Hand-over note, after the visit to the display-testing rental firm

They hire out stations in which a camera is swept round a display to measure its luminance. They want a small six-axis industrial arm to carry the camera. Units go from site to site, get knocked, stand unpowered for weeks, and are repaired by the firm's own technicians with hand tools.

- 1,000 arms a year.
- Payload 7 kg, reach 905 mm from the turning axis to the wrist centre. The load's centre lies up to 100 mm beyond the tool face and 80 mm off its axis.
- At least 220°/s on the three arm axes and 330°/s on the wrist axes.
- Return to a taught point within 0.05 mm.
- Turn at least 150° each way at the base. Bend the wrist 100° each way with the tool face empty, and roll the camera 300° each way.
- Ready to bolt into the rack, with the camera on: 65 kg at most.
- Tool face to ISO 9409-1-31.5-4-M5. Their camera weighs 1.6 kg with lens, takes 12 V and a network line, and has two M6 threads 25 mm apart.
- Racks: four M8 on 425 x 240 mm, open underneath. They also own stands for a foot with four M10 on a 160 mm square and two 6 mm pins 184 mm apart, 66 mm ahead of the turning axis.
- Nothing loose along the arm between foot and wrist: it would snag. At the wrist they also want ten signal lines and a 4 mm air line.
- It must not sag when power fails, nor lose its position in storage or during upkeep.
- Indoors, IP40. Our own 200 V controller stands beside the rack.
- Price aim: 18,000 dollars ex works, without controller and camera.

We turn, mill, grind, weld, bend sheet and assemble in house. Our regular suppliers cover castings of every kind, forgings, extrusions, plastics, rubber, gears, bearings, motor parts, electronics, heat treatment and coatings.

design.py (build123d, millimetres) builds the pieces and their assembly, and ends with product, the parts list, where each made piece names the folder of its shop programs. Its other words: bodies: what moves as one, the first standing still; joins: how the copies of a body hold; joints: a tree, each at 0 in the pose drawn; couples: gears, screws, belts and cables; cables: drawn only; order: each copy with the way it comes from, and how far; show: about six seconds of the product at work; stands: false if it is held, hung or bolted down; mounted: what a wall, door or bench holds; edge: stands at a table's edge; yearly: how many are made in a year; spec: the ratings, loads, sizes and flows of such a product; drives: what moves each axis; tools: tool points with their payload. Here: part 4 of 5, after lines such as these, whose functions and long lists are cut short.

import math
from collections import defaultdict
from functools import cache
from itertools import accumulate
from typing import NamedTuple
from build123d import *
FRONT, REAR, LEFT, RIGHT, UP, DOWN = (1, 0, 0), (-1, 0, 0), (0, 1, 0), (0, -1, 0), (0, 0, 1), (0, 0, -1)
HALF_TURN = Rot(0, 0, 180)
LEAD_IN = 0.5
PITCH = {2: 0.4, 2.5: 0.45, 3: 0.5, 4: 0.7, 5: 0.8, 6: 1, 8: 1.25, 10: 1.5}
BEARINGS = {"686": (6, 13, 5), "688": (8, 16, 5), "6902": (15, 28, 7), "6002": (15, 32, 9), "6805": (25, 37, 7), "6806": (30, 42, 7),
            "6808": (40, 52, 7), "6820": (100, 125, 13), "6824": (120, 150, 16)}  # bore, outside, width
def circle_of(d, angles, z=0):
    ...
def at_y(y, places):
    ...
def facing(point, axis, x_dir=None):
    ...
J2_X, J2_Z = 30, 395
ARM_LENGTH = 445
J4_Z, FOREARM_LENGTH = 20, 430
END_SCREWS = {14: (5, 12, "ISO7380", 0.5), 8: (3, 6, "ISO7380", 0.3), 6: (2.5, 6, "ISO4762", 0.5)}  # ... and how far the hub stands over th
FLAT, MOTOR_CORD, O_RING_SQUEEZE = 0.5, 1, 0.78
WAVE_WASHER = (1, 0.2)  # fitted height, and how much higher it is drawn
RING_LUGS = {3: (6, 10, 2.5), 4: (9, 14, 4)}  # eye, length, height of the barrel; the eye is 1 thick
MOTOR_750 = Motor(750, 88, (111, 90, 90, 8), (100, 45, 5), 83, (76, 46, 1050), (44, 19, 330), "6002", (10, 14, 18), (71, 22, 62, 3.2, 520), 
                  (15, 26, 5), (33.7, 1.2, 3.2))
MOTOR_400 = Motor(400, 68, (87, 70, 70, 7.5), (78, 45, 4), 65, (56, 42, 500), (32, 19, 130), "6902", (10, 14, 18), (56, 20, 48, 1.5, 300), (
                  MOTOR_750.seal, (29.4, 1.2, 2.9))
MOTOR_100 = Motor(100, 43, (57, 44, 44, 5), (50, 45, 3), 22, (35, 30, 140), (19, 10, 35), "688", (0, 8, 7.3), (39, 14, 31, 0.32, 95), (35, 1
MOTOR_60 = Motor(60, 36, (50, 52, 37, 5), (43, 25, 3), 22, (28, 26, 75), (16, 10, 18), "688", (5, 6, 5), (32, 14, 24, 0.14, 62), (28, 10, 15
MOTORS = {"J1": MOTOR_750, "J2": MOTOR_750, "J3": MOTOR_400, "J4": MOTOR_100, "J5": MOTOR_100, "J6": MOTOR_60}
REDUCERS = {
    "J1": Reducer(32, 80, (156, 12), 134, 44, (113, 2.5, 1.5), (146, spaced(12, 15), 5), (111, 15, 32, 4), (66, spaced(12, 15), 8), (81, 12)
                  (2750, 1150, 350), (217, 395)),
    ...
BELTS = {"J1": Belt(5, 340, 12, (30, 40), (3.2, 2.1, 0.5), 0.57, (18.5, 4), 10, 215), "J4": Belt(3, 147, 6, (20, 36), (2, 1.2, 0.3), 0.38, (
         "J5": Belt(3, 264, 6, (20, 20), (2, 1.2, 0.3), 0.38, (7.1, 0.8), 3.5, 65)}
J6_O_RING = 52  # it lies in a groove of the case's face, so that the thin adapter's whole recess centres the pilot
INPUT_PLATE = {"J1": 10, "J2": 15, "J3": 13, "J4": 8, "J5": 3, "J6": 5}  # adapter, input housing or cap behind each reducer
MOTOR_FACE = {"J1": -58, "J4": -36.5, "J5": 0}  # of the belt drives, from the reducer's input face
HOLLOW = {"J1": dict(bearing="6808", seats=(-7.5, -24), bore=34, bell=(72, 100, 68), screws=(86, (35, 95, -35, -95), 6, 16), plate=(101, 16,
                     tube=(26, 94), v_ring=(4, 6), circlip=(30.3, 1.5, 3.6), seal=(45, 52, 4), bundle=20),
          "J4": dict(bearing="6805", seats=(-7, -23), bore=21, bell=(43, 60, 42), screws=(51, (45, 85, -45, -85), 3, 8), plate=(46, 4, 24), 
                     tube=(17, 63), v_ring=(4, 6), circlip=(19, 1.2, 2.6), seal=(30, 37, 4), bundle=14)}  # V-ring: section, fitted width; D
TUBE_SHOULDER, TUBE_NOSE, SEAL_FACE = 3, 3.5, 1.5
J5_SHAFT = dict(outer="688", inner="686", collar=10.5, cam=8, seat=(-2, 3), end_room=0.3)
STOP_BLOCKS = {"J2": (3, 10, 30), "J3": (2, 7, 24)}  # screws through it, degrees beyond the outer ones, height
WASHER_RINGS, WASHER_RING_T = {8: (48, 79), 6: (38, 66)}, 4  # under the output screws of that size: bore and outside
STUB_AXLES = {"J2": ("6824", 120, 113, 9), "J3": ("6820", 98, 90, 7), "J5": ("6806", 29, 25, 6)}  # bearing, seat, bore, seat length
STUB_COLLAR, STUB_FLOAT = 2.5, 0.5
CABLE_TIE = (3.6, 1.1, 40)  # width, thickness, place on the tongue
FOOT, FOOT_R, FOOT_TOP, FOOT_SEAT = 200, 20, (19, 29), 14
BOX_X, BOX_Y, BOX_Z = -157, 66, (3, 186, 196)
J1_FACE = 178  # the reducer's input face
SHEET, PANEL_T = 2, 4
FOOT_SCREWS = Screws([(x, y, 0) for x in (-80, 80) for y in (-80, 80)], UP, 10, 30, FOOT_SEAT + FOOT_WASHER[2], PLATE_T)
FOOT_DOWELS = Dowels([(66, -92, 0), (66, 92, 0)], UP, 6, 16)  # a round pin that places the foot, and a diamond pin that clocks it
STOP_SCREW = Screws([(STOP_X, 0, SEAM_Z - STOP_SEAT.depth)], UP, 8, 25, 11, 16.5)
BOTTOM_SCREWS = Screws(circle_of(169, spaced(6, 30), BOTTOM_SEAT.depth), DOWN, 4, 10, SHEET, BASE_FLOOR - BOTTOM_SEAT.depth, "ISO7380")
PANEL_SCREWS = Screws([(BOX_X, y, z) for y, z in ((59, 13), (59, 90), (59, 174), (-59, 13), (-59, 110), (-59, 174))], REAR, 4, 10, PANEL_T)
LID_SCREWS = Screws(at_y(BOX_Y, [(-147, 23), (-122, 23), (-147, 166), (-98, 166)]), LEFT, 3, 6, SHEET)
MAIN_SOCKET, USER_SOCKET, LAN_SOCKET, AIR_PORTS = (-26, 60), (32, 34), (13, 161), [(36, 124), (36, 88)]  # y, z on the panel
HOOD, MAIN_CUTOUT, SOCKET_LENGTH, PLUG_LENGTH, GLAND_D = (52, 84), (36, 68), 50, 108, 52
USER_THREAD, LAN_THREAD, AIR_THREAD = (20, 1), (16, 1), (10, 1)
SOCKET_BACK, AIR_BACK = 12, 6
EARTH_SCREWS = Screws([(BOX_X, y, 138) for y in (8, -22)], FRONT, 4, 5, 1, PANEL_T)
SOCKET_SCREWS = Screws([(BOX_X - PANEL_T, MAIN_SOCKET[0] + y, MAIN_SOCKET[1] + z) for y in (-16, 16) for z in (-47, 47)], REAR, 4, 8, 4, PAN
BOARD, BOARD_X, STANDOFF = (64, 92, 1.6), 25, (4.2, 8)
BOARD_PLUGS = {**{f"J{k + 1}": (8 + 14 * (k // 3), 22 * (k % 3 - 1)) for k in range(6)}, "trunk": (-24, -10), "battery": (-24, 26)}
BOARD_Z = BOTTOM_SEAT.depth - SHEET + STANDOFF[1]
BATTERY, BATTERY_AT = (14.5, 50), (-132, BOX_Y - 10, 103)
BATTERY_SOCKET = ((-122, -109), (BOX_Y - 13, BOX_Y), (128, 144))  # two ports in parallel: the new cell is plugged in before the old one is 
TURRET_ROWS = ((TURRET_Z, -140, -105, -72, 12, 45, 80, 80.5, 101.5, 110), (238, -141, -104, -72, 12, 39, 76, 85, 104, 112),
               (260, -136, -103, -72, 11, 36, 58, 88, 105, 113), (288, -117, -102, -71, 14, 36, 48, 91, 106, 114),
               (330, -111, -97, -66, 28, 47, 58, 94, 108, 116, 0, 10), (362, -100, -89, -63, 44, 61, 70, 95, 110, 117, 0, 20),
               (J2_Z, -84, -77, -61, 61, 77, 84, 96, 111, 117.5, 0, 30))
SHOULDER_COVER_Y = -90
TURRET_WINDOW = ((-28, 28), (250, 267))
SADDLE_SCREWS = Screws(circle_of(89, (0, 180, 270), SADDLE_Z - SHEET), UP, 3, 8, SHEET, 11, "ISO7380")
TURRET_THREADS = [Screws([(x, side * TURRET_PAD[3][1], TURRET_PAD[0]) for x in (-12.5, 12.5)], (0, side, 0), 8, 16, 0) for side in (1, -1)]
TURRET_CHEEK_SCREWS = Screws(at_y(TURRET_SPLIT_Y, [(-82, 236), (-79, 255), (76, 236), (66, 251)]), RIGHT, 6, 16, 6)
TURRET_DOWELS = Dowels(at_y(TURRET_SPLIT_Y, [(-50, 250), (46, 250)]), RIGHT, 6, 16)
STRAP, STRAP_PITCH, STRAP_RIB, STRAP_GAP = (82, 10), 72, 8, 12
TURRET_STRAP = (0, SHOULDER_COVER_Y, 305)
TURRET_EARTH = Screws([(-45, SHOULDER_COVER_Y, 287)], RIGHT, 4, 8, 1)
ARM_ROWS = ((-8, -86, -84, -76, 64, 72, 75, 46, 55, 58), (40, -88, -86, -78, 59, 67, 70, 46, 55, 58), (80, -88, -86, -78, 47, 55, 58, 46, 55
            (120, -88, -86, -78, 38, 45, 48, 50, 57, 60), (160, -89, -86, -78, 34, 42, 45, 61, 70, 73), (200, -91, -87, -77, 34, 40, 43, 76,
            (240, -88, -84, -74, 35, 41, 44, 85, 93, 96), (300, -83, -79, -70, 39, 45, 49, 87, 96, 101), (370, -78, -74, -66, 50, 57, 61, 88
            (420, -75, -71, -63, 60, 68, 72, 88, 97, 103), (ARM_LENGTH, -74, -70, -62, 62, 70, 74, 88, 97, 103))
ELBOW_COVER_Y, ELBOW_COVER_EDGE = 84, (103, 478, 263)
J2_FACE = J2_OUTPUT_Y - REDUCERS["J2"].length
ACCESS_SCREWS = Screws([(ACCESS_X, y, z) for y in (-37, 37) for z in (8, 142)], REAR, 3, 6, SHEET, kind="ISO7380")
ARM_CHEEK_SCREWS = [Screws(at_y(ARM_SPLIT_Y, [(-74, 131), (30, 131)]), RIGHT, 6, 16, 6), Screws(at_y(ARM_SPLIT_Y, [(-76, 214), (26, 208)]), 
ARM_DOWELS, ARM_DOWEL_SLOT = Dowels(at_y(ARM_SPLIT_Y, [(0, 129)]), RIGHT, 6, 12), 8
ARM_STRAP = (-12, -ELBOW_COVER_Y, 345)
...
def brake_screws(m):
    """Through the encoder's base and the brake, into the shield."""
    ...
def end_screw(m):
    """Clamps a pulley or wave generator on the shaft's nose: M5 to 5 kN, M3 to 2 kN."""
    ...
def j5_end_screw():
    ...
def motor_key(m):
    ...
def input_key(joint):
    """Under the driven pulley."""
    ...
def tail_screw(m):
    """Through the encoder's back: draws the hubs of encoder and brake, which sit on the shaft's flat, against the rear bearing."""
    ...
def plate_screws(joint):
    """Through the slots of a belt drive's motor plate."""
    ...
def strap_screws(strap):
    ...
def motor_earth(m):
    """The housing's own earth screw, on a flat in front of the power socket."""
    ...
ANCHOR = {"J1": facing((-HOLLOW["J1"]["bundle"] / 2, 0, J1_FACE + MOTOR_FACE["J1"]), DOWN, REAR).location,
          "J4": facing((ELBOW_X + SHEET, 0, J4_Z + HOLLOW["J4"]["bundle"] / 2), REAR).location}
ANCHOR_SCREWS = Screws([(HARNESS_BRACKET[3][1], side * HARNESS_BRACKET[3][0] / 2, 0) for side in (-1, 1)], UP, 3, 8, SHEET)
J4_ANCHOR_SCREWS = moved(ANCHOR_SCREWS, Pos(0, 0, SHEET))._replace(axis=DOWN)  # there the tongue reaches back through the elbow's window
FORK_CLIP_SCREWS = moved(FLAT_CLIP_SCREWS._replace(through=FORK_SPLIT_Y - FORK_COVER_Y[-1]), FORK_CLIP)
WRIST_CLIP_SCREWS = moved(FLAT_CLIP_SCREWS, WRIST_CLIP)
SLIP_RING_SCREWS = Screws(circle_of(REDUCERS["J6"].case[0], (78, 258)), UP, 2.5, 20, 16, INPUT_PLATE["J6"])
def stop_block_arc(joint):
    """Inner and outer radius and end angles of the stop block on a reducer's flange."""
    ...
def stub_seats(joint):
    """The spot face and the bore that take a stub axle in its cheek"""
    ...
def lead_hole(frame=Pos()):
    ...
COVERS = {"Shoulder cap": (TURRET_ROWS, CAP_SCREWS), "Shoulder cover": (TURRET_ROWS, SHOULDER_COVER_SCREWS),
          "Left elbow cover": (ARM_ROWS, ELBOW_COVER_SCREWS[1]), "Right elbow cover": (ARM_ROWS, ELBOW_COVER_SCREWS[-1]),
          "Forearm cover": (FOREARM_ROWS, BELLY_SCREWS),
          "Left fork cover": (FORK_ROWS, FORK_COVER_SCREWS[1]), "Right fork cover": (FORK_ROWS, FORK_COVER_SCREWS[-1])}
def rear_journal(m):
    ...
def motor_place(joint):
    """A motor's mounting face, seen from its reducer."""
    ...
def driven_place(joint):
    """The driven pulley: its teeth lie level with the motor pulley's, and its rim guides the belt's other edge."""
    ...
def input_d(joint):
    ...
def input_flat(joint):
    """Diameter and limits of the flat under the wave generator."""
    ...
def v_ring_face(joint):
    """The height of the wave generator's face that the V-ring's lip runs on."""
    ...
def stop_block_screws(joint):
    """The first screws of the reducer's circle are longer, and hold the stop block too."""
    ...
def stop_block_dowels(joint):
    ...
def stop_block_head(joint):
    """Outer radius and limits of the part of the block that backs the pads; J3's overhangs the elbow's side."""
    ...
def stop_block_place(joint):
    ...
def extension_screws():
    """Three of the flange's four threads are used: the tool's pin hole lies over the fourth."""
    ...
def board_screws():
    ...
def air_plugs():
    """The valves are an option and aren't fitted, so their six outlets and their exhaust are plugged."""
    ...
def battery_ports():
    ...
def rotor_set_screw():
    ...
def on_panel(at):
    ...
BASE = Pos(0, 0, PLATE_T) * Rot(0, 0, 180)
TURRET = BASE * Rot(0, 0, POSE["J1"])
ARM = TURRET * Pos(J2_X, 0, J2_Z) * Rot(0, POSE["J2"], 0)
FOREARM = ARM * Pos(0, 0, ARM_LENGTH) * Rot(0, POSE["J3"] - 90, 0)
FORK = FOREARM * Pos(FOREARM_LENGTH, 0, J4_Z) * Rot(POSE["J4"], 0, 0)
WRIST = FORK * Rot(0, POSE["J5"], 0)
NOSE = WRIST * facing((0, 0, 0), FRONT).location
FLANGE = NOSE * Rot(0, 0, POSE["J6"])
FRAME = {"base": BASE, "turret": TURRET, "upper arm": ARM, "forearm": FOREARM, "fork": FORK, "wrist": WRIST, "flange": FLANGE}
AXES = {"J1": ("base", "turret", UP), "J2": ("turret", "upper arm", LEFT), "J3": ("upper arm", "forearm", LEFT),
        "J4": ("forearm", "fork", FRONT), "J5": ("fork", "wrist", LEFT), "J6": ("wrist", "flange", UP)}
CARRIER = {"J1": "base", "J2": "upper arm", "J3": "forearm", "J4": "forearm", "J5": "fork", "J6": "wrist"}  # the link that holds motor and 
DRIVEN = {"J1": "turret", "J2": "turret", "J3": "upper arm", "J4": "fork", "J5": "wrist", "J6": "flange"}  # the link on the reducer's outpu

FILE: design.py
GEAR = {joint: FRAME[link] * DRIVE[joint] for joint, link in CARRIER.items()}

# ================================================================ assembly: every copy with its place, its body and its way in
PLACES, BODIES, JOINS, ROLE = defaultdict(list), defaultdict(list, base=[]), [], {}

class Bench:
    """The steps that build one group."""

    def __init__(self, name=None):
        self.name, self.steps = name, []

    def move(self, copies, frame, side, travel):
        self.steps.append({"put": copies, "from": way(frame, side), "travel": travel} if self.steps else {"put": copies})
        return copies

    def unit(self, pieces, place, side=UP, travel=150):
        """Pieces, each with its body, that go in together."""
        return self.move([copy_of(piece, body, place) for piece, body in pieces], place, side, travel)

    def put(self, piece, body, place, side=UP, travel=150, join=None):
        copy, = self.unit([(piece, body)], place, side, travel)
        if join:
            JOINS.append([copy, *join])
        return copy

    def take(self, group, frame, side, travel=200):
        first = not self.steps
        self.steps.append({"group": group.name, "steps": group.steps})
        self.steps.append({"put": ["@" + group.name]} if first else {"put": ["@" + group.name], "from": way(frame, side), "travel": travel})

    def screw(self, screws, body, frame, travel=None):
        places = [frame * facing(p, screws.axis).location * Pos(0, 0, screws.grip) for p in screws.points]
        name = screw_name(screws.kind, screws.size, screws.length)
        return self.move([copy_of(name, body, place) for place in places], frame, screws.axis, travel or screws.length + 40)

    def pin(self, dowels, body, frame, host, side=1):
        places = [frame * facing(p, dowels.axis).location * Pos(0, 0, -dowels.length / 2) for p in dowels.points]
        copies = [copy_of(f"Dowel {dowels.d}x{dowels.length}", body, place) for place in places]
        JOINS.extend([copy, host, "press"] for copy in copies)
        self.move(copies, frame, [side * v for v in dowels.axis], 40)

    def bearing(self, size, shaft, inner, outer, place, side):
        """Puts a bearing in, pressed onto its shaft if one is named, and gives the outer ring."""
        inner_ring, outer_ring = self.unit([(f"Bearing {size} inner ring", inner), (f"Bearing {size} outer ring", outer)], place, side)
        if shaft:
            JOINS.append([inner_ring, shaft, "press"])
        return outer_ring

    def key(self, key, body, frame, shaft):
        """Where its keyway is open, a key is pressed in from the shaft's end."""
        self.put(key.name, body, frame * key.floor.location, (key.run_out, 0, 0) if key.run_out else UP, 90, (shaft, "press"))

    def end_screw(self, screws, d, body, frame):
        washer = {14: "End washer", 8: "Pulley end washer", 6: "J6 end washer"}[d]
        self.put(washer, body, frame * facing(screws.points[0], screws.axis).location * Pos(0, 0, END_SCREWS[d][3]))
        self.screw(screws, body, frame)

    def wrap(self, piece, body, place, how):
        self.steps.append({"put": [copy_of(piece, body, place)], "in_place": how})
        return BODIES[body][-1]

    def earth(self, screws, body, frame, wires=(DOWN, DOWN)):
        for p, wire in zip(screws.points, wires):
            self.put(f"Earth lug M{screws.size}", body, frame * facing(p, screws.axis, -Vector(wire)).location, travel=40)
        self.screw(screws, body, frame)


def copy_of(piece, body, place):
    PLACES[piece].append(place)
    BODIES[body].append(f"{piece}-{len(PLACES[piece])}")
    return BODIES[body][-1]


SCREW_NAMES = {"ISO4762": "Cap screw", "ISO7380": "Button screw", "ISO7045": "Pan screw", "ISO4026": "Set screw"}


def screw_name(kind, size, length):
    return f"{SCREW_NAMES[kind]} M{size}x{length}"


def motor_pulley_name(joint):
    return f"Motor pulley {BELTS[joint].teeth[0]} T"


def build_motor(joint):
    m, link, turning, at = MOTORS[joint], CARRIER[joint], f"{joint} rotor", GEAR[joint] * motor_place(joint)
    rotor, motor = Bench(f"{joint} rotor set"), Bench(f"{joint} motor")
    shaft = ROLE[joint, "shaft"] = rotor.put(f"Motor shaft {m.watts} W", turning, at)
    ROLE[joint, "rotor"] = rotor.put(f"Rotor {m.watts} W", turning, at, join=(shaft, "glue"))
    rotor.bearing(m.bearing, shaft, turning, link, at * Pos(0, 0, rear_journal(m)[0]), DOWN)
    housing = motor.put(f"Motor housing {m.watts} W", link, at)
    JOINS.append([motor.bearing(m.bearing, shaft, turning, link, at * Pos(0, 0, m.front - m.wall), DOWN), housing, "press"])
    if m.circlip:
        motor.put(f"Bore circlip {BEARINGS[m.bearing][1]}", link, at * Pos(0, 0, m.front - m.wall - m.circlip[1]), DOWN, join=(housing, "snap"))
    ROLE[joint, "stator"] = motor.put(f"Stator {m.watts} W", link, at, DOWN, join=(housing, "glue"))
    motor.take(rotor, at, DOWN)
    if joint not in BELTS:
        motor.put("Shaft seal" if m.large else f"{joint} shaft seal", link, at * Pos(0, 0, m.front + SEAL_FACE), join=(housing, "press"))
    motor.put(f"Wave washer {BEARINGS[m.bearing][1]}", link, at * Pos(0, 0, rear_journal(m)[0] - WAVE_WASHER[0]), DOWN)
    motor.put(f"End shield {m.watts} W", link, at, DOWN)
    motor.screw(shield_screws(m), link, at)
    motor.unit([(f"Brake {m.brake[0]}", link), (f"Brake disc {m.brake[0]}", turning)], at * Pos(0, 0, m.brake_end), DOWN)
    motor.unit([(f"Encoder {m.encoder[0]}", link), (f"Encoder disc {m.encoder[0]}", turning)], at * Pos(0, 0, m.brake_end), DOWN)
    motor.screw(brake_screws(m), link, at)
    motor.screw(tail_screw(m), turning, at)
    motor.earth(motor_earth(m), link, at)
    return motor


def fit_hub(bench, joint, piece):
    """A pulley or wave generator goes on the motor's shaft."""
    m, turning, at = MOTORS[joint], f"{joint} rotor", GEAR[joint] * motor_place(joint)
    if joint == "J1":
        bench.put("Pulley spacer", turning, at)
    if joint != "J6":
        bench.key(motor_key(m), turning, at, ROLE[joint, "shaft"])
    hub = bench.put(piece, turning, at * Pos(0, 0, BELTS[joint].lift if joint in BELTS else INPUT_PLATE[joint]))
    bench.end_screw(end_screw(m), m.nose[1], turning, at)
    return hub


def fit_reducer(bench, joint, side=UP):
    case = copy_of(f"{joint} reducer case", CARRIER[joint], GEAR[joint])
    ROLE[joint, "flexspline"] = copy_of(f"{joint} flexspline", DRIVEN[joint], FRAME[DRIVEN[joint]] * OUTPUT[joint])
    bench.move([case, ROLE[joint, "flexspline"]], GEAR[joint], side, 150)


def fit_o_ring(bench, joint):
    d, _, cord = REDUCERS[joint].pilot
    bench.put(f"O-ring {d}x{cord}", CARRIER[joint], GEAR[joint] * Pos(0, 0, -O_RING_SQUEEZE * cord / 2))


def build_drum_gear(joint):
    """Adapter and reducer of J2 or J3."""
    bench = Bench(f"{joint} gear")
    bench.put(f"{joint} adapter", CARRIER[joint], GEAR[joint])
    fit_o_ring(bench, joint)
    fit_reducer(bench, joint)
    return bench


def fit_drum_motor(robot, joint):
    """The motor of J2 or J3 goes in last, with its wave generator, through the stub axle."""
    link, at, motor = CARRIER[joint], GEAR[joint] * motor_place(joint), build_motor(joint)
    motor.put(f"O-ring {MOTORS[joint].pilot_d}x{MOTOR_CORD}", link, at * Pos(0, 0, O_RING_SQUEEZE * MOTOR_CORD / 2))
    ROLE[joint, "wave"] = fit_hub(motor, joint, f"{joint} wave generator")
    robot.take(motor, at, DOWN)
    robot.screw(mount_screws(joint), link, at, 150)


def build_pinned(piece, dowel):
    """The tool flange or its extension gets its dowel on the press table, so that J6's bearing takes none of the force."""
    bench = Bench(f"{piece.lower()} with its dowel")
    bench.pin(dowel, "flange", FLANGE, bench.put(piece, "flange", FLANGE))
    return bench


def build_nose_drive():
    """Motor, adapter, reducer and tool flange of J6."""
    at, cord, bench, head = GEAR["J6"], REDUCERS["J6"].pilot[2], Bench("J6 drive"), Bench("J6 head")
    bench.put("J6 adapter", "wrist", at)
    bench.take(build_motor("J6"), at, DOWN)
    bench.screw(mount_screws("J6"), "wrist", at * motor_place("J6"), 130)
    ROLE["J6", "wave"] = fit_hub(bench, "J6", "J6 wave generator")
    fit_reducer(head, "J6")
    head.take(build_pinned("Tool flange", FLANGE_DOWEL), FLANGE, UP, 150)
    head.screw(output_screws("J6"), "flange", FLANGE * OUTPUT["J6"])
    head.put(f"O-ring {J6_O_RING}x{cord}", "wrist", at * Pos(0, 0, O_RING_SQUEEZE * cord / 2), DOWN)
    bench.take(head, at, UP)
    return bench


def fit_driven_pulley(bench, joint, shaft):
    """Keyed; clamped by an end screw at J5, and shrunk onto the hollow shafts."""
    turning, at = f"{joint} input", GEAR[joint] * HALF_TURN
    bench.key(input_key(joint), turning, at, shaft)
    if joint == "J5":
        ROLE[joint, "pulley"] = bench.put(f"{joint} pulley", turning, at * driven_place(joint), DOWN)
        bench.end_screw(j5_end_screw(), input_d(joint), turning, at)
    else:
        ROLE[joint, "pulley"] = bench.put(f"{joint} pulley", turning, at * driven_place(joint), join=(shaft, "press"))


def build_hollow_gear(joint):
    """Input housing, hollow shaft and reducer: J1 and J4. The shaft stands with its keyway toward the belt window."""
    h, link, turning, at = HOLLOW[joint], CARRIER[joint], f"{joint} input", GEAR[joint]
    spindle, bench = Bench(f"{joint} input set"), Bench(f"{joint} gear")
    shaft = spindle.put(f"{joint} input shaft", turning, at * HALF_TURN)
    upper = spindle.bearing(h["bearing"], shaft, turning, link, at * Pos(0, 0, h["seats"][0] - BEARINGS[h["bearing"]][2]), DOWN)
    housing = bench.put(f"{joint} input housing", link, at, join=(upper, "press"))
    bench.take(spindle, at, UP)
    JOINS.append([bench.bearing(h["bearing"], shaft, turning, link, at * Pos(0, 0, h["seats"][1]), DOWN), housing, "press"])
    bench.put(f"{joint} shaft seal", link, at * Pos(0, 0, h["seats"][0] + LEAD_IN), join=(housing, "press"))
    ROLE[joint, "wave"] = bench.put(f"{joint} wave generator", turning, at * HALF_TURN, join=(shaft, "press"))
    fit_driven_pulley(bench, joint, shaft)
    fit_o_ring(bench, joint)
    head, output = Bench(f"{joint} reducer with its tube"), at * Pos(0, 0, REDUCERS[joint].length)
    fit_reducer(head, joint)
    tube = head.put(f"{joint} guide tube", DRIVEN[joint], output, DOWN, join=(ROLE[joint, "flexspline"], "press"))
    head.put(f"{joint} circlip", DRIVEN[joint], output, join=(tube, "snap"))
    head.put(f"{joint} V-ring", DRIVEN[joint], at * Pos(0, 0, v_ring_face(joint)), DOWN, join=(tube, "press"))  # stretched on
    bench.take(head, at, UP)
    return bench


def fit_anchor(bench, joint):
    at = FRAME[CARRIER[joint]] * ANCHOR[joint]
    ROLE[joint, "anchor"] = bench.put("Harness bracket", CARRIER[joint], at, DOWN if joint == "J4" else UP)
    bench.screw(J4_ANCHOR_SCREWS if joint == "J4" else ANCHOR_SCREWS, CARRIER[joint], at)


def tie_harness(bench, joint):
    tie = bench.wrap(f"{joint} cable tie", CARRIER[joint], FRAME[CARRIER[joint]] * ANCHOR[joint] * Pos(0, 0, CABLE_TIE[2]), "tied")
    JOINS.append([tie, ROLE[joint, "anchor"], "tie"])


def build_belt_motor(joint):
    link, at, bench = CARRIER[joint], GEAR[joint] * motor_place(joint), Bench(f"{joint} motor on its plate")
    bench.put(f"{joint} motor plate", link, GEAR[joint])
    if joint == "J1":
        fit_anchor(bench, joint)
    bench.take(build_motor(joint), at, DOWN)
    bench.screw(mount_screws(joint), link, at, 130)
    ROLE[joint, "motor pulley"] = fit_hub(bench, joint, motor_pulley_name(joint))
    return bench


def lay_belt(bench, joint):
    level = point(driven_place(joint), (0, 0, sum(BELTS[joint].pulley) / 2))
    # The endless belt is hung on the driven pulley, and its bight is let down over the motor's while that is slack
    ROLE[joint, "belt"] = bench.wrap(f"{joint} belt", CARRIER[joint], GEAR[joint] * Pos(*level), "wound")


def hook_in_motor(bench, joint, path):
    """J1 and J4: the belt goes in while the bell is open; then the motor comes by its path, and its plate closes the bell.

    J4's pulley enters its belt endwise. J1's belt lies back against the roof of the base's relief until the pulley has passed under its bight.
    """
    link = CARRIER[joint]
    lay_belt(bench, joint)
    bench.take(build_belt_motor(joint), FRAME[link], REAR)
    bench.steps[-1] = {"put": bench.steps[-1]["put"], "path": [way(FRAME[link], move) for move in path]}
    bench.screw(plate_screws(joint), link, GEAR[joint], 150)


def bolt_output(bench, joint, travel=None):
    screws, link, at = output_screws(joint), DRIVEN[joint], FRAME[DRIVEN[joint]] * OUTPUT[joint]
    if screws.size in WASHER_RINGS:
        bench.put(f"Washer ring M{screws.size}", link, at * Pos(0, 0, REDUCERS[joint].length + screws.grip - WASHER_RING_T), travel=80)
    bench.screw(screws, link, at, travel)


def bolt_case_with_stop(bench, joint):
    screws, link, at, stop = case_screws(joint), CARRIER[joint], GEAR[joint], Bench(f"{joint} stop")
    (r0, _, *ends), (r1, under, top) = stop_block_arc(joint), stop_block_head(joint)
    steel = stop.put(f"{joint} stop block", link, at * stop_block_place(joint))
    middle = ((r0 + r1) / 2, 0, (under + top) / 2)
    for angle, side in zip(ends, (RIGHT, LEFT)):
        stop.put(f"{joint} stop pad", link, at * Rot(0, 0, angle) * facing(middle, side).location, travel=30, join=(steel, "glue"))
    bench.screw(screws._replace(points=screws.points[STOP_BLOCKS[joint][0]:]), link, at)
    bench.pin(stop_block_dowels(joint), link, at, f"{joint} reducer case-1")
    bench.take(stop, at, UP, 60)
    bench.screw(stop_block_screws(joint), link, at)


def stub_place(joint):
    return FRAME[AXES[joint][0]] * facing(stub_seats(joint)[1].mouth, LEFT).location


def fit_support_bearing(bench, joint, seat):
    link, carried, _ = AXES[joint]
    JOINS.append([bench.bearing(STUB_AXLES[joint][0], None, link, carried, stub_place(joint) * Pos(0, 0, STUB_COLLAR + STUB_FLOAT), DOWN), seat, "press"])


def build_cheek(piece, joint):
    """A right cheek with its stub axle."""
    link, bench = AXES[joint][0], Bench(f"{joint} cheek")
    cheek = bench.put(piece, link, FRAME[link])
    bench.put(f"{joint} stub axle", link, stub_place(joint), join=(cheek, "press"))
    return bench


def close(bench, piece, link, screws, travel=80):
    copy = bench.put(piece, link, FRAME[link], screws.axis, travel)
    bench.screw(screws, link, FRAME[link])
    return copy


def build_base(robot):
    """The base lies in a turning fixture, foot up while the J1 motor goes in, so that the motor's plate rests on the bell."""
    robot.put("Base", "base", BASE)
    robot.take(build_hollow_gear("J1"), BASE, UP)
    robot.screw(case_screws("J1"), "base", GEAR["J1"])
    hook_in_motor(robot, "J1", [(0, 0, -1.5), (-260, 0, 0)])
    robot.put("Stop sleeve", "base", BASE * Pos(*STOP_SCREW.points[0]))
    robot.screw(STOP_SCREW, "base", BASE)


def set_on_plate(robot):
    plate = Bench("plate with dowels")
    host, (round_at, diamond_at) = plate.put("Mounting plate", "base", BASE), FOOT_DOWELS.points
    plate.pin(FOOT_DOWELS._replace(points=[round_at]), "base", BASE, host)
    plate.put("Diamond pin", "base", BASE * Pos(*diamond_at) * Pos(0, 0, -FOOT_DOWELS.length / 2), travel=40, join=(host, "press"))
    robot.take(plate, BASE, DOWN, 60)
    for x, y, _ in FOOT_SCREWS.points:
        robot.put("Foot washer", "base", BASE * Pos(x, y, FOOT_SEAT), (0, math.copysign(1, y), 0), 60)
        screw = robot.screw(FOOT_SCREWS._replace(points=[(x, y, 0)]), "base", BASE)
        robot.steps[-1] = {"put": screw, "path": [(0, 0, FOOT_SCREWS.length + 5), way(BASE, (0, y, 0))]}


def close_base(robot):
    tie_harness(robot, "J1")
    floor, panel, lid = Bench("bottom cover with board"), Bench("panel with sockets"), Bench("lid with battery")
    cover = floor.put("Bottom cover", "base", BASE)
    for x, y, z in board_screws().points:
        floor.put("Standoff", "base", BASE * Pos(x, y, z - STANDOFF[1]), DOWN, 30, (cover, "press"))
    floor.put("Junction board", "base", BASE * Pos(BOARD_X, 0, BOARD_Z))
    floor.screw(board_screws(), "base", BASE)
    panel.put("Connector panel", "base", BASE)
    socket = panel.put("Main socket", "base", BASE * on_panel(MAIN_SOCKET))
    panel.screw(SOCKET_SCREWS, "base", BASE)
    for piece, at in (("User socket", USER_SOCKET), ("Network socket", LAN_SOCKET), ("Air inlet", AIR_PORTS[0]), ("Spare air port", AIR_PORTS[1])):
        panel.put(piece, "base", BASE * on_panel(at))
    panel.earth(EARTH_SCREWS, "base", BASE)
    sheet = lid.put("Side lid", "base", BASE)
    clip = lid.put("Battery clip", "base", BASE * Pos(*BATTERY_AT), RIGHT, 40, (sheet, "glue"))
    lid.put("Battery socket", "base", BASE, RIGHT, 40, (sheet, "glue"))
    lid.put("Battery", "base", BASE * Pos(*BATTERY_AT), UP, 90, (clip, "clamp"))
    for group, screws in ((floor, BOTTOM_SCREWS), (panel, PANEL_SCREWS), (lid, LID_SCREWS)):
        robot.take(group, BASE, screws.axis, 80)
        robot.screw(screws, "base", BASE)
    robot.put("Main plug", "base", BASE * on_panel(MAIN_SOCKET), join=(socket, "clamp"))  # its lever latches it


def build_shoulder(robot):
    turret = robot.put("Turret", "turret", TURRET)
    bolt_output(robot, "J1", 100)
    # The harness is drawn up through J1 and out of the turret's window now, and led on from joint to joint as the arm grows
    close(robot, "Saddle plate", "turret", SADDLE_SCREWS)
    arm = Bench("upper arm with its drive")
    fit_support_bearing(arm, "J2", arm.put("Upper arm", "upper arm", ARM))
    arm.take(build_drum_gear("J2"), ARM, LEFT)
    bolt_case_with_stop(arm, "J2")
    robot.take(arm, TURRET, RIGHT, 260)
    bolt_output(robot, "J2")
    robot.pin(TURRET_DOWELS, "turret", TURRET, turret)
    robot.take(build_cheek("Turret cheek", "J2"), TURRET, RIGHT)
    robot.screw(TURRET_CHEEK_SCREWS, "turret", TURRET, 80)
    fit_drum_motor(robot, "J2")
    robot.put("Lifting ring", "turret", TURRET * facing(TURRET_THREADS[0].points[1], LEFT).location, travel=50)


def build_elbow(robot):
    tube, elbow = Bench("forearm with its drive"), Bench("elbow and forearm")
    tube.put("Forearm", "forearm", FOREARM)
    tube.take(build_hollow_gear("J4"), FOREARM, FRONT)
    tube.screw(case_screws("J4"), "forearm", GEAR["J4"])
    hook_in_motor(tube, "J4", [(-12, 0, 0), (0, 0, -120)])
    housing = elbow.put("Elbow housing", "forearm", FOREARM)
    fit_support_bearing(elbow, "J3", housing)
    elbow.take(build_drum_gear("J3"), FOREARM, LEFT)
    bolt_case_with_stop(elbow, "J3")
    fit_anchor(elbow, "J4")
    elbow.pin(FOREARM_DOWELS, "forearm", FOREARM, housing)
    elbow.take(tube, FOREARM, FRONT)
    for p in FOREARM_SCREWS.points:
        elbow.put("Joint washer", "forearm", FOREARM * facing(p, FRONT).location * Pos(0, 0, JOINT_SEAT), travel=210)
    elbow.screw(FOREARM_SCREWS, "forearm", FOREARM, 210)
    for _, y, z in FOREARM_SCREWS.points:
        elbow.put("Hole plug", "forearm", FOREARM * facing((J4_SEAM - HOLE_PLUG[1], y, z), FRONT).location, travel=30, join=("Forearm-1", "press"))
    robot.take(elbow, ARM, RIGHT, 220)
    bolt_output(robot, "J3")
    robot.pin(ARM_DOWELS, "upper arm", ARM, "Upper arm-1")
    robot.take(build_cheek("Arm cheek", "J3"), ARM, RIGHT)
    for screws in ARM_CHEEK_SCREWS:
        robot.screw(screws, "upper arm", ARM)
    fit_drum_motor(robot, "J3")


def build_wrist(robot):
    at, turning = GEAR["J5"], "J5 input"
    fork = robot.put("Wrist fork", "fork", FORK, FRONT)
    bolt_output(robot, "J4", 210)
    # The lines come through J4 one by one with their plugs on, while the fork is still empty
    robot.put("J4 grommet", "fork", FORK * OUTPUT["J4"] * Pos(0, 0, REDUCERS["J4"].length), travel=220, join=("J4 guide tube-1", "press"))
    robot.put("Blanking plug", "fork", FORK * facing((FORK_ROOM[0][1], 0, 0), FRONT).location, join=(fork, "snap"))
    fit_reducer(robot, "J5", DOWN)
    wrist, spindle, cap = Bench("wrist body with its drive"), Bench("J5 input set"), Bench("J5 cap with its bearing")
    wrist.pin(J6_DOWELS, "wrist", GEAR["J6"] * Pos(0, 0, INPUT_PLATE["J6"] / 2), wrist.put("Wrist body", "wrist", WRIST))
    fit_support_bearing(wrist, "J5", "Wrist body-1")
    wrist.take(build_nose_drive(), WRIST, FRONT)  # with its leads already plugged to motor and encoder
    for screws in (case_screws("J6"), CHIN_SCREWS):
        wrist.screw(screws, "wrist", GEAR["J6"])
    wrist.put("Cable bush", "wrist", GEAR["J6"] * Pos(*lead_hole()[0]) * Pos(0, 0, SLIP_RING_Z[0] - J6_FACE - CABLE_BUSH[2]), travel=50, join=("Wrist body-1", "press"))
    robot.take(wrist, FORK, RIGHT, 120)
    bolt_output(robot, "J5")
    shaft = spindle.put("J5 input shaft", turning, at * HALF_TURN)
    ROLE["J5", "wave"] = spindle.put("J5 wave generator", turning, at * HALF_TURN, join=(shaft, "press"))
    spindle.bearing(J5_SHAFT["inner"], shaft, turning, "wrist", at * Pos(0, 0, input_flat("J5")[2]), UP)
    seat = cap.put("J5 bearing cap", "fork", at)
    JOINS.append([cap.bearing(J5_SHAFT["outer"], shaft, turning, "fork", at * Pos(0, 0, J5_SHAFT["seat"][0]), UP), seat, "press"])
    spindle.take(cap, at, DOWN, 150)  # a sleeve passes the cap's bore and presses on the inner ring
    fit_driven_pulley(spindle, "J5", shaft)
    robot.take(spindle, FORK, LEFT, 80)
    robot.screw(case_screws("J5"), "fork", at)
    robot.take(build_belt_motor("J5"), FORK, LEFT, 120)
    lay_belt(robot, "J5")
    robot.screw(plate_screws("J5"), "fork", at, 40)
    robot.pin(FORK_DOWELS, "fork", FORK, fork)
    cheek = build_cheek("Fork cheek", "J5")
    cheek.put("J5 guide tube", "fork", stub_place("J5"), DOWN, 40, ("J5 stub axle-1", "press"))
    cheek.screw(J5_STOP_SCREW, "fork", FORK)
    robot.take(cheek, FORK, RIGHT, 60)  # over the J6 drive's leads, whose plugs pass its guide tube one by one
    robot.screw(FORK_CHEEK_SCREWS, "fork", FORK)
    close(robot, "Air plate", "fork", AIR_PLATE_SCREWS)
    robot.screw(air_plugs(), "fork", FORK)
    close(robot, "Hand socket", "fork", HAND_SCREWS, 50)
    robot.put("Air outlet", "fork", FORK * Pos(*AIR_OUTLET, FORK_PAD[2]), travel=50)


def close_links(robot):
    for link, strap, foam in (("turret", TURRET_STRAP, "Shoulder harness pad"), ("upper arm", ARM_STRAP, "Elbow harness pad")):
        at, lined = FRAME[link] * facing(strap, RIGHT).location, Bench(f"{link} strap")
        lined.put(foam, link, at, DOWN, 30, (lined.put("Harness strap", link, at), "glue"))
        robot.take(lined, at, UP, 50)
        robot.screw(strap_screws(strap), link, FRAME[link])
    robot.earth(TURRET_EARTH, "turret", TURRET)
    tie_harness(robot, "J4")
    close(robot, "Access plate", "upper arm", ACCESS_SCREWS, 15)
    for name, (rows, screws) in COVERS.items():
        if name != "Right fork cover":
            close(robot, name, {TURRET_ROWS: "turret", ARM_ROWS: "upper arm", FOREARM_ROWS: "forearm", FORK_ROWS: "fork"}[rows], screws)


def wire_wrist(robot):
    """The slip ring's lead has gone through bush and guide tube with its crimped contacts, and gets its housing now. The clips are set with J5 at 0."""
    for link, clip, screws in (("wrist", WRIST_CLIP, WRIST_CLIP_SCREWS), ("fork", FORK_CLIP, FORK_CLIP_SCREWS)):
        robot.put("Flat clip", link, FRAME[link] * clip, travel=40)
        robot.screw(screws, link, FRAME[link])
    close(robot, "Wrist plate", "wrist", WRIST_PLATE_SCREWS)
    for name in PLUG_PAIRS:
        robot.put(name, "fork", FORK, RIGHT, 40)
    close(robot, "Connector holder", "fork", HOLDER_SCREWS, 40)
    robot.earth(FORK_EARTH, "fork", FORK, FORK_LUGS)
    close(robot, "Right fork cover", "fork", FORK_COVER_SCREWS[-1])


def build_tool(robot):
    robot.screw(GREASE_SCREW, "flange", FLANGE)
    robot.take(build_pinned("Flange extension", TOOL_DOWEL), FLANGE, UP, 150)
    robot.screw(extension_screws(), "flange", FLANGE)
    robot.move([copy_of("Slip ring stator", "wrist", NOSE), copy_of("Slip ring rotor", "flange", FLANGE)], FLANGE, UP, 80)
    robot.screw(SLIP_RING_SCREWS, "wrist", GEAR["J6"], 80)
    robot.screw(rotor_set_screw(), "flange", FLANGE)
    wire_wrist(robot)
    for angle in CLIP_ANGLES:
        robot.put("Lead clip", "flange", FLANGE * Rot(0, 0, angle) * Pos(CLIP_R[0], 0, SLIP_RING_Z[2]), travel=40)
    robot.screw(CLIP_SCREWS, "flange", FLANGE)
    bracket = Bench("camera bracket")
    bracket.put("Camera plate", "flange", FLANGE)
    bracket.put("Camera foot", "flange", FLANGE)
    bracket.screw(FOOT_PLATE_SCREWS, "flange", FLANGE)
    robot.take(bracket, FLANGE, UP, 60)
    robot.screw(TOOL_SCREWS, "flange", FLANGE, 90)
    robot.put("Camera", "flange", FLANGE)
    robot.screw(CAMERA_SCREWS, "flange", FLANGE)
    robot.put("Lens", "flange", FLANGE)


ROBOT = Bench()
for stage in (build_base, build_shoulder, build_elbow, build_wrist, close_links, close_base, set_on_plate, build_tool):
    stage(ROBOT)

# ================================================================ harness
# Each cable that leaves the base, with its diameter, in the order in which they lie side by side in the cheeks.
# They have no extruded jackets: each is a loose lay of fine-stranded ETFE cores in a greased braid, so that the cores slide on each other as a joint twists.
CABLE_GAP, EARTH_D = 0.2, 2.5
HARNESS = {"J2 power": 6, "J2 encoder": 3, "J3 power": 5, "J3 encoder": 3, "J4 power": 4, "J4 encoder": 3, "J5 power": 4, "J5 encoder": 3,
           "air": 4, "user": 4.6, "J6 encoder": 3, "network": 4, "camera": 3, "J6 power": 4, "wrist earth": EARTH_D}
WRIST_LEADS = {"J6 encoder": 3, "slip ring": 2.8, "J6 power": 4, "wrist earth": 2}  # from the plugs on the fork through J5, each in a PTFE sleeve
PLUGGED = {"J6 power": "Wrist connector", "J6 encoder": "Encoder connector", **dict.fromkeys(("network", "camera", "slip ring"), "Slip ring connector")}
# J5's loop is laid at mid-range: half a coil round the axis under the cover, through the guide tube, and a bight under the J6 encoder, 3 clear of the brake.
# Each lead has 165 to 200 free between the clips for its 120 degrees each way. Its corners on the fork (x, z), those in the wrist, and the foot of its bight:
J5_LOOP = {"J6 encoder": ([(5, 28), (19, 17), (-4, -1)], [(-12, -15, 1), (-13, -19, -27)], -27),
           "slip ring": ([(7, 32), (23, 14), (3, 1)], [(-8, -17, 2), (-14, -10, -26)], -27),
           "J6 power": ([(7, 37), (29, 14), (-2, -7)], [(-8, -19, -5), (-6, -7, -27)], -20),
           "wrist earth": ([(8, 41), (34, 14), (6, -7)], [(1, -18, -10), (-8, -6, -27)], -26)}
SLACK = {"J1": 8, "J4": 12}  # height of the bow in the twisting length, which draws flatter toward each end of the range
BEND = 3.2  # least bend radius, in diameters
INSIDE_X = BOX_X - PANEL_T + SOCKET_BACK


def cable(d, finish, corners):
    """A cable along corners (link, point), each rounded to the least bend radius."""
    spots = [Vector(point(FRAME[link], p)) for link, p in corners]
    runs = [(b - a).normalized() for a, b in zip(spots, spots[1:])]
    through = [(corners[0][0], spots[0], runs[0])]
    for (link, _), spot, before, after in zip(corners[1:], spots[1:], runs, runs[1:]):
        reach = max(BEND * d * math.tan(math.radians(before.get_angle(after)) / 2), 2)
        through += [(link, spot - before * reach, before), (link, spot + after * reach, after)]
    through.append((corners[-1][0], spots[-1], runs[-1]))
    return {"d": d, "finish": finish, "through": [[link, [round(v, 2) for v in p], [round(v, 4) for v in run]] for link, p, run in through]}


def on(link, *points):
    return [(link, p) for p in points]


def at_motor(joint, *points):
    return on(CARRIER[joint], *(point(DRIVE[joint] * motor_place(joint), p) for p in points))


def terminal(name, back):
    """The last run of a motor's cable: from a height behind the motor, along its axis, into its socket."""
    joint, kind = name.replace("wrist", "J6").split()
    m = MOTORS[joint]
    r, z, width = m.socket
    x, y, z = (m.encoder[0] / 2, 3 if joint == "J6" else -3, m.end) if kind == "encoder" else (r, width / 3 if kind == "power" else 0, z - 3.5)
    return at_motor(joint, (x, y, back), (x, y, z))


def from_board(plug, height):
    x, y = BOARD_PLUGS[plug]
    return on("base", (BOARD_X + x, y, BOARD_Z + BOARD[2]), (BOARD_X + x, y, height))


def past_motor(z, side=-1, y=36):
    """From the panel along one wall of the box, past the J1 motor."""
    return on("base", (INSIDE_X, side * y, z), (INSIDE_X + 14, side * y, z), (-104, side * 51.5, z), (-24, side * 51.5, z))


def ribbon(first, sizes=HARNESS):
    """Where each cable from this one on lies across the flat harness."""
    widths = {name: sizes[name] + CABLE_GAP for name in list(sizes)[list(sizes).index(first):]}
    return {name: edge - widths[name] / 2 - sum(widths.values()) / 2 for name, edge in zip(widths, accumulate(widths.values()))}


def laid_round(sizes, bundle, first):
    """Where cables of these sizes lie, evenly spaced round the rim of a bundle, from the angle of the first."""
    spans = {name: 2 * math.degrees(math.asin(d / (bundle - d))) for name, d in sizes.items()}
    shares = [span + (360 - sum(spans.values())) / len(spans) for span in spans.values()]
    return {name: circle_of(bundle - sizes[name], (first + edge - (share + shares[0]) / 2,))[0][:2] for name, share, edge in zip(sizes, shares, accumulate(shares))}


def j1_bundle():
    """The thin cables lie round the two thick ones."""
    thin = {"earth": EARTH_D, **{name: d for name, d in HARNESS.items() if d < 5}}
    return {"J2 power": (-2.8, 0), "J3 power": (2.9, 0), **laid_round(thin, HOLLOW["J1"]["bundle"], 270)}


def j4_bundle():
    """The cables lie round the air tube."""
    rim = ("user", "wrist earth", "J6 power", "camera", "network", "J6 encoder", "J5 power", "J5 encoder")
    return {"air": (0, 0), **laid_round({name: HARNESS[name] for name in rim}, HOLLOW["J4"]["bundle"], 35)}


def through_base(name):
    """From the panel or the board, under the bracket, up through J1, and over in a bow toward the turret's window."""
    p, q = j1_bundle()[name]
    if name.endswith("power"):
        level = 52 + 8 * (int(name[1]) - 2)
        way_in = past_motor(level)
    elif name.endswith("encoder"):
        level, way_in = 88, from_board(name[:2], 40)
    elif name in ("user", "camera"):
        level = USER_SOCKET[1] + (-2 if name == "user" else 3)
        way_in = past_motor(level, 1, USER_SOCKET[0])
    elif name == "air":
        level, way_in = 74, on("base", (BOX_X - PANEL_T + AIR_BACK, *AIR_PORTS[0]), (INSIDE_X + 9, *AIR_PORTS[0]), (INSIDE_X + 9, 40, 74)) + past_motor(74, 1)[2:]
    elif name.endswith("earth"):
        (x, y, z), level = lug_end(EARTH_SCREWS, 1), 92 if name == "earth" else 96
        way_in = on("base", (x, y, z), (x, y, z - 10), (INSIDE_X + 14, -36, level)) + past_motor(level)[2:]
    else:
        level, way_in = 62, on("base", (INSIDE_X, *LAN_SOCKET), (INSIDE_X + 14, *LAN_SOCKET), (INSIDE_X + 7, 26, 62)) + past_motor(62, 1)[2:]
    return way_in + on("base", (p, q, 24 + level / 3)) + on("turret", (p, q, sum(TURRET_WINDOW[1]) / 2 + SLACK["J1"]))


def at_plug(name, x):
    """A point in line with a cable's way into its plug pair."""
    z, _, high, _ = PLUG_PAIRS[PLUGGED[name]]
    return x, PLUG_FLOOR - high / 2, z + {"network": -3, "camera": 3}.get(name, 0)


def in_clip(name, along=0):
    """Where a wrist lead lies in a flat clip, or so far along it."""
    return along, ribbon("J6 encoder", WRIST_LEADS)[name], FLAT_CLIP[2] / 2


def wrist_lead(name):
    """From its plug or lug on the fork, through both clips with J5's loop between them, to the J6 drive or the slip ring."""
    coil, bight, foot = J5_LOOP[name]
    entry = point(FORK_CLIP, in_clip(name, -11.5))
    if name == "wrist earth":
        start = [lug_end(FORK_EARTH, 1, FORK_LUGS[1])]
    else:
        start = [at_plug(name, x) for x in (PLUG_X + PLUG_PAIRS[PLUGGED[name]][3], PLUG_POCKET[0][1] - 5)]
    corners = on("fork", *start, entry, point(FORK_CLIP, in_clip(name, 9)), *at_y(entry[1] + 0.5, coil[:1]), *at_y(entry[1], coil[1:]))
    x, y, z = point(WRIST_CLIP, in_clip(name, foot))
    corners += on("wrist", *bight, (x, y, z))
    if name == "slip ring":
        (_, *hole), = lead_hole(DRIVE["J6"])
        return corners + on("wrist", (x, y, hole[1] - 4), (-10, *hole), (SLIP_RING_Z[0], *hole))
    (_, behind), (_, socket) = terminal(name, MOTOR_60.end + 3)
    return corners + on("wrist", (x, y, socket[2]), *[behind] * (name != "J6 encoder"), socket)


def route(name):
    # in two layers into the turret's right cheek, flat under its strap, and to the J2 axis, about which it turns without changing length
    half, s = HARNESS[name] / 2, ribbon("J2 power")[name]
    window, lane, bight = sum(TURRET_WINDOW[1]) / 2 - 2.5 * (-1) ** list(HARNESS).index(name), SHOULDER_COVER_Y + STRAP_GAP - half, SHOULDER_COVER_Y - 6
    corners = through_base(name) + on("turret", (0.75 * s, -34, window), (0.75 * s, lane, window), (s, lane, 295), (s, lane, 330), (J2_X + s / 2, bight, J2_Z))
    if name.startswith("J2"):
        return corners + terminal(name, bight - J2_FACE + INPUT_PLATE["J2"])

    # through the stub axle beside the motor, up the arm and its right cheek, and to the J3 axis
    s, r = ribbon("J3 power")[name], (STUB_AXLES["J2"][2] + MOTOR_750.body_d) / 4
    x, z, mid = r * math.sin(s / r), r * math.cos(s / r), ARM_STRAP[0] + s
    corners += on("upper arm", (x, bight, z), (x, -18, z), (mid, -20, 150), (mid, -72, 245), (mid, -73, 280))
    lane, bight = STRAP_GAP - half - ELBOW_COVER_Y, -ELBOW_COVER_Y - 4
    corners += on("upper arm", (mid, lane, 318), (mid, lane, 370), (s / 2 - 6, bight, ARM_LENGTH))
    if name.startswith("J3"):
        return corners + terminal(name, bight - J3_FACE + INPUT_PLATE["J3"])

    s, r = ribbon("J4 power")[name], (STUB_AXLES["J3"][2] + MOTOR_400.body_d) / 4
    x, z = r * math.cos(s / r), -r * math.sin(s / r)
    corners += on("forearm", (x, bight, z), (x, -30, z))
    if name.startswith("J4"):
        return corners + terminal(name, -140)

    # past the tie, in a bow to the guide tube, through its grommet, past the J5 motor, and out to the plugs on the fork's right cheek
    (p, q), rise, lane = j4_bundle()[name], FORK_ROOM[0][0] + 6, FORK_COVER_Y[-1] - 1
    corners += on("forearm", *((x, p, J4_Z + q + bow * SLACK["J4"]) for x, bow in ((54, 0), (116, 0), (165, 1), (214, 0))))
    corners += on("fork", (FORK_X - 12, p, q), (rise, p, q))
    if name == "J5 power":
        return corners + on("fork", (rise, -16, -14)) + terminal(name, -65)
    if name == "J5 encoder":
        return corners + on("fork", (rise, p, -31), (rise + 6, lane, -31)) + terminal(name, lane - J5_FACE)
    if name == "user":
        return corners + on("fork", (HAND_SOCKET[0] - 2, HAND_SOCKET[1], 22), (HAND_SOCKET[0] - 2, HAND_SOCKET[1], FORK_PAD[2] - SOCKET_BACK))
    if name == "air":
        return corners + on("fork", (rise, p, 29), (*AIR_OUTLET, 29), (*AIR_OUTLET, FORK_PAD[2] - SOCKETS["Air outlet"][1]))
    if name == "wrist earth":
        x, y, z = lug_end(FORK_EARTH, 0, FORK_LUGS[0])
        return corners + on("fork", (rise + 4, y, z - 12), (x - 22, y, z), (x, y, z))
    return corners + on("fork", at_plug(name, rise + 1), at_plug(name, PLUG_X))


def lug_end(screws, k=0, wire=DOWN):
    """Where the wire leaves an earth lug."""
    _, length, barrel = RING_LUGS[screws.size]
    return tuple(Vector(screws.points[k]) + Vector(screws.axis) * (barrel / 2) + Vector(wire).normalized() * length)


def earth_wires(finish):
    window, beside = sum(TURRET_WINDOW[1]) / 2, TURRET_WINDOW[0][0] + EARTH_D
    (x, y, z), (tx, ty, tz) = lug_end(EARTH_SCREWS), lug_end(TURRET_EARTH)
    ends = {joint: lug_end(motor_earth(m)) for joint, m in MOTORS.items()}
    return [cable(EARTH_D, finish, on("base", (x, y, z), (x, y, z - 10), (INSIDE_X + 12, y, z - 26), (INSIDE_X + 12, -14, 84), (INSIDE_X, -14, 84))),
            cable(EARTH_D, finish, through_base("earth") + on("turret", (beside, -34, window), (beside, ty, window), (tx, ty, window), (tx, ty, tz))),
            *(cable(1.6, finish, at_motor(joint, end, (*end[:2], MOTORS[joint].socket[1] + 3.5))) for joint, end in ends.items())]


def battery_leads(pole, finish):
    """From the cell to its socket, and from there to the board, with a loop that lets the lid be lifted away."""
    (x, y, z), (port, _, low), middle, high = BATTERY_AT, battery_ports()[0], sum(BATTERY_SOCKET[0]) / 2, BATTERY_SOCKET[2][1]
    runs = [on("base", (x, y, z), (x, y, z - 5), (port, y, z - 5), (port, y, low)),
            on("base", (middle, y, high), (middle, y, high + 8), (middle + 14, y, high + 8), (middle + 14, y, 48), (-24, y, 48)) + from_board("battery", 48)[::-1]]
    return [cable(1.5, finish, [(link, (a, b + pole, c)) for link, (a, b, c) in corners]) for corners in runs]


def brake_lead(joint):
    m = MOTORS[joint]
    r, z, width = m.socket
    return cable(1.6, "yellow plastic", at_motor(joint, (r, -0.3 * width, z - 3.5), (r, -0.3 * width, m.shield_end - 3)))


def free_lead(d, finish, link, points):
    """A lead that hangs in a smooth loop through its points."""
    spots = [Vector(point(FRAME[link], p)) for p in points]
    runs = [(spots[min(k + 1, len(spots) - 1)] - spots[max(k - 1, 0)]).normalized() for k in range(len(spots))]
    return {"d": d, "finish": finish, "through": [[link, list(p), list(run)] for p, run in zip(spots, runs)]}


def through_clip(angle):
    return [point(Rot(0, 0, angle), (CLIP_R[1], y, SLIP_RING_Z[2] + LEAD_D / 2 + 1.2)) for y in (12, 0, -12)]


def all_cables():
    colour = {"power": "orange plastic", "encoder": "green plastic", "user": "grey plastic", "network": "blue plastic", "air": "#7fc8e8 plastic",
              "camera": "white plastic", "ring": "blue plastic", "earth": "#9ab52a plastic"}
    m, (y, z) = MOTOR_750, MAIN_SOCKET
    gland = BOX_X - PANEL_T - SOCKET_LENGTH - PLUG_LENGTH
    return [
        cable(6, colour["power"], on("base", (INSIDE_X, -16, 34)) + terminal("J1 power", 34 - J1_FACE - MOTOR_FACE["J1"])),
        cable(3, colour["encoder"], from_board("J1", 32) + on("base", (-20, -38, 32))
              + at_motor("J1", (m.encoder[0] / 2 + 1, 38, m.end + 5), (m.encoder[0] / 2 + 1, 6, m.end + 5))),
        *(cable(d, colour[name.split()[-1]], route(name)) for name, d in HARNESS.items()),
        *(cable(d, colour[name.split()[-1]], wrist_lead(name)) for name, d in WRIST_LEADS.items()),
        *(brake_lead(joint) for joint in MOTORS),
        cable(7, colour["encoder"], past_motor(43) + from_board("trunk", 43)[::-1]),
        *battery_leads(-1, "red plastic"), *battery_leads(1, "black plastic"),
        *earth_wires(colour["earth"]),
        free_lead(24, "dark grey rubber", "base", [(gland - dx, y, z - dz) for dx, dz in MAIN_CABLE]),
        *(free_lead(LEAD_D, "white plastic", "flange", [*start, *through_clip(angle), *loop]) for angle, (start, loop) in zip(CLIP_ANGLES, CAMERA_LEADS)),
    ]


# ================================================================ the list of pieces
WHITE, CAST, ALLOY, STEEL = "#f3f2ec paint", "aluminium A356", "aluminium 6061-T6", "steel C45"
SIZES = (MOTOR_750, MOTOR_400, MOTOR_100, MOTOR_60)
SOCKETS = {"User socket": (USER_THREAD, SOCKET_BACK, 36, 30), "Network socket": (LAN_THREAD, SOCKET_BACK, 21, 18),
           "Air inlet": (AIR_THREAD, AIR_BACK, 18, 26, HARNESS["air"]), "Air outlet": (AIR_THREAD, 10, 14, 4, HARNESS["air"]),
           "Spare air port": (AIR_THREAD, AIR_BACK, 18, 22)}  # thread, its length, diameter, height, passage


def made(material, finish, *names):
    return {name: {"folder": name.lower().replace(" ", "_"), "material": material, "finish": finish} for name in names}


def bought(name, finish, grams, **more):
    return {"bought": name, "finish": finish, "grams": grams, **more}


def tapped(*sets):
    return [{"male": False, "d": s.size, "pitch": PITCH[s.size], "from": p, "to": list(Vector(p) - Vector(s.axis) * (s.through or s.tap_depth))}
            for s in sets for p in s.points]


def c_mount(male):
    (d, pitch, length), face = C_MOUNT, CAMERA[2][1]
    return {"male": male, "d": d, "pitch": pitch, "from": (0, 0, face), "to": (0, 0, face - length - 2 * (not male))}


def made_pieces():
    return {
        **made(CAST, WHITE, "Base", "Turret", "Turret cheek", "Upper arm", "Arm cheek", "Elbow housing", "Forearm", "Wrist fork", "Fork cheek", "Wrist body"),
        **made("PC-ABS V0", "#f3f2ec plastic", *COVERS),
        **made("aluminium 5052-H32", WHITE, "Side lid", "Saddle plate", "Access plate", "Wrist plate"),
        **made("mild steel S235", "zinc steel", "Bottom cover", "Connector panel", "Air plate", "Harness strap", "Harness bracket",
               *(f"{joint} motor plate" for joint in BELTS)),
        **made(ALLOY, "aluminium", "Mounting plate", "Motor pulley 30 T", *(f"{joint} {kind}" for kind in ("pulley", "input housing") for joint in HOLLOW)),
        **made(ALLOY, "#26262a anodised", "Flange extension", "Camera plate", "Camera foot",
               *(f"{kind} {m.watts} W" for m in SIZES for kind in ("Motor housing", "End shield"))),
        **made(STEEL, "steel", *(f"Motor shaft {m.watts} W" for m in SIZES), *(f"{joint} input shaft" for joint in BELTS)),
        **made(STEEL, "blackened steel", "J2 adapter", "J3 adapter", "J6 adapter", "J5 bearing cap", "Tool flange",
               *(f"{joint} stub axle" for joint in STUB_AXLES), *(f"{joint} stop block" for joint in STOP_BLOCKS)),
        **made(STEEL, "blackened steel", "Motor pulley 20 T", "J5 pulley", "Pulley spacer", *(f"Washer ring M{size}" for size in WASHER_RINGS)),
        **made("alloy steel 42CrMo4", "blackened steel", "Stop sleeve"),
        **made("FR4", "green plastic", "Junction board"),
        **made("acetal (POM)", "white plastic", *(f"{joint} guide tube" for joint in (*HOLLOW, "J5")), "Connector holder"),
    }
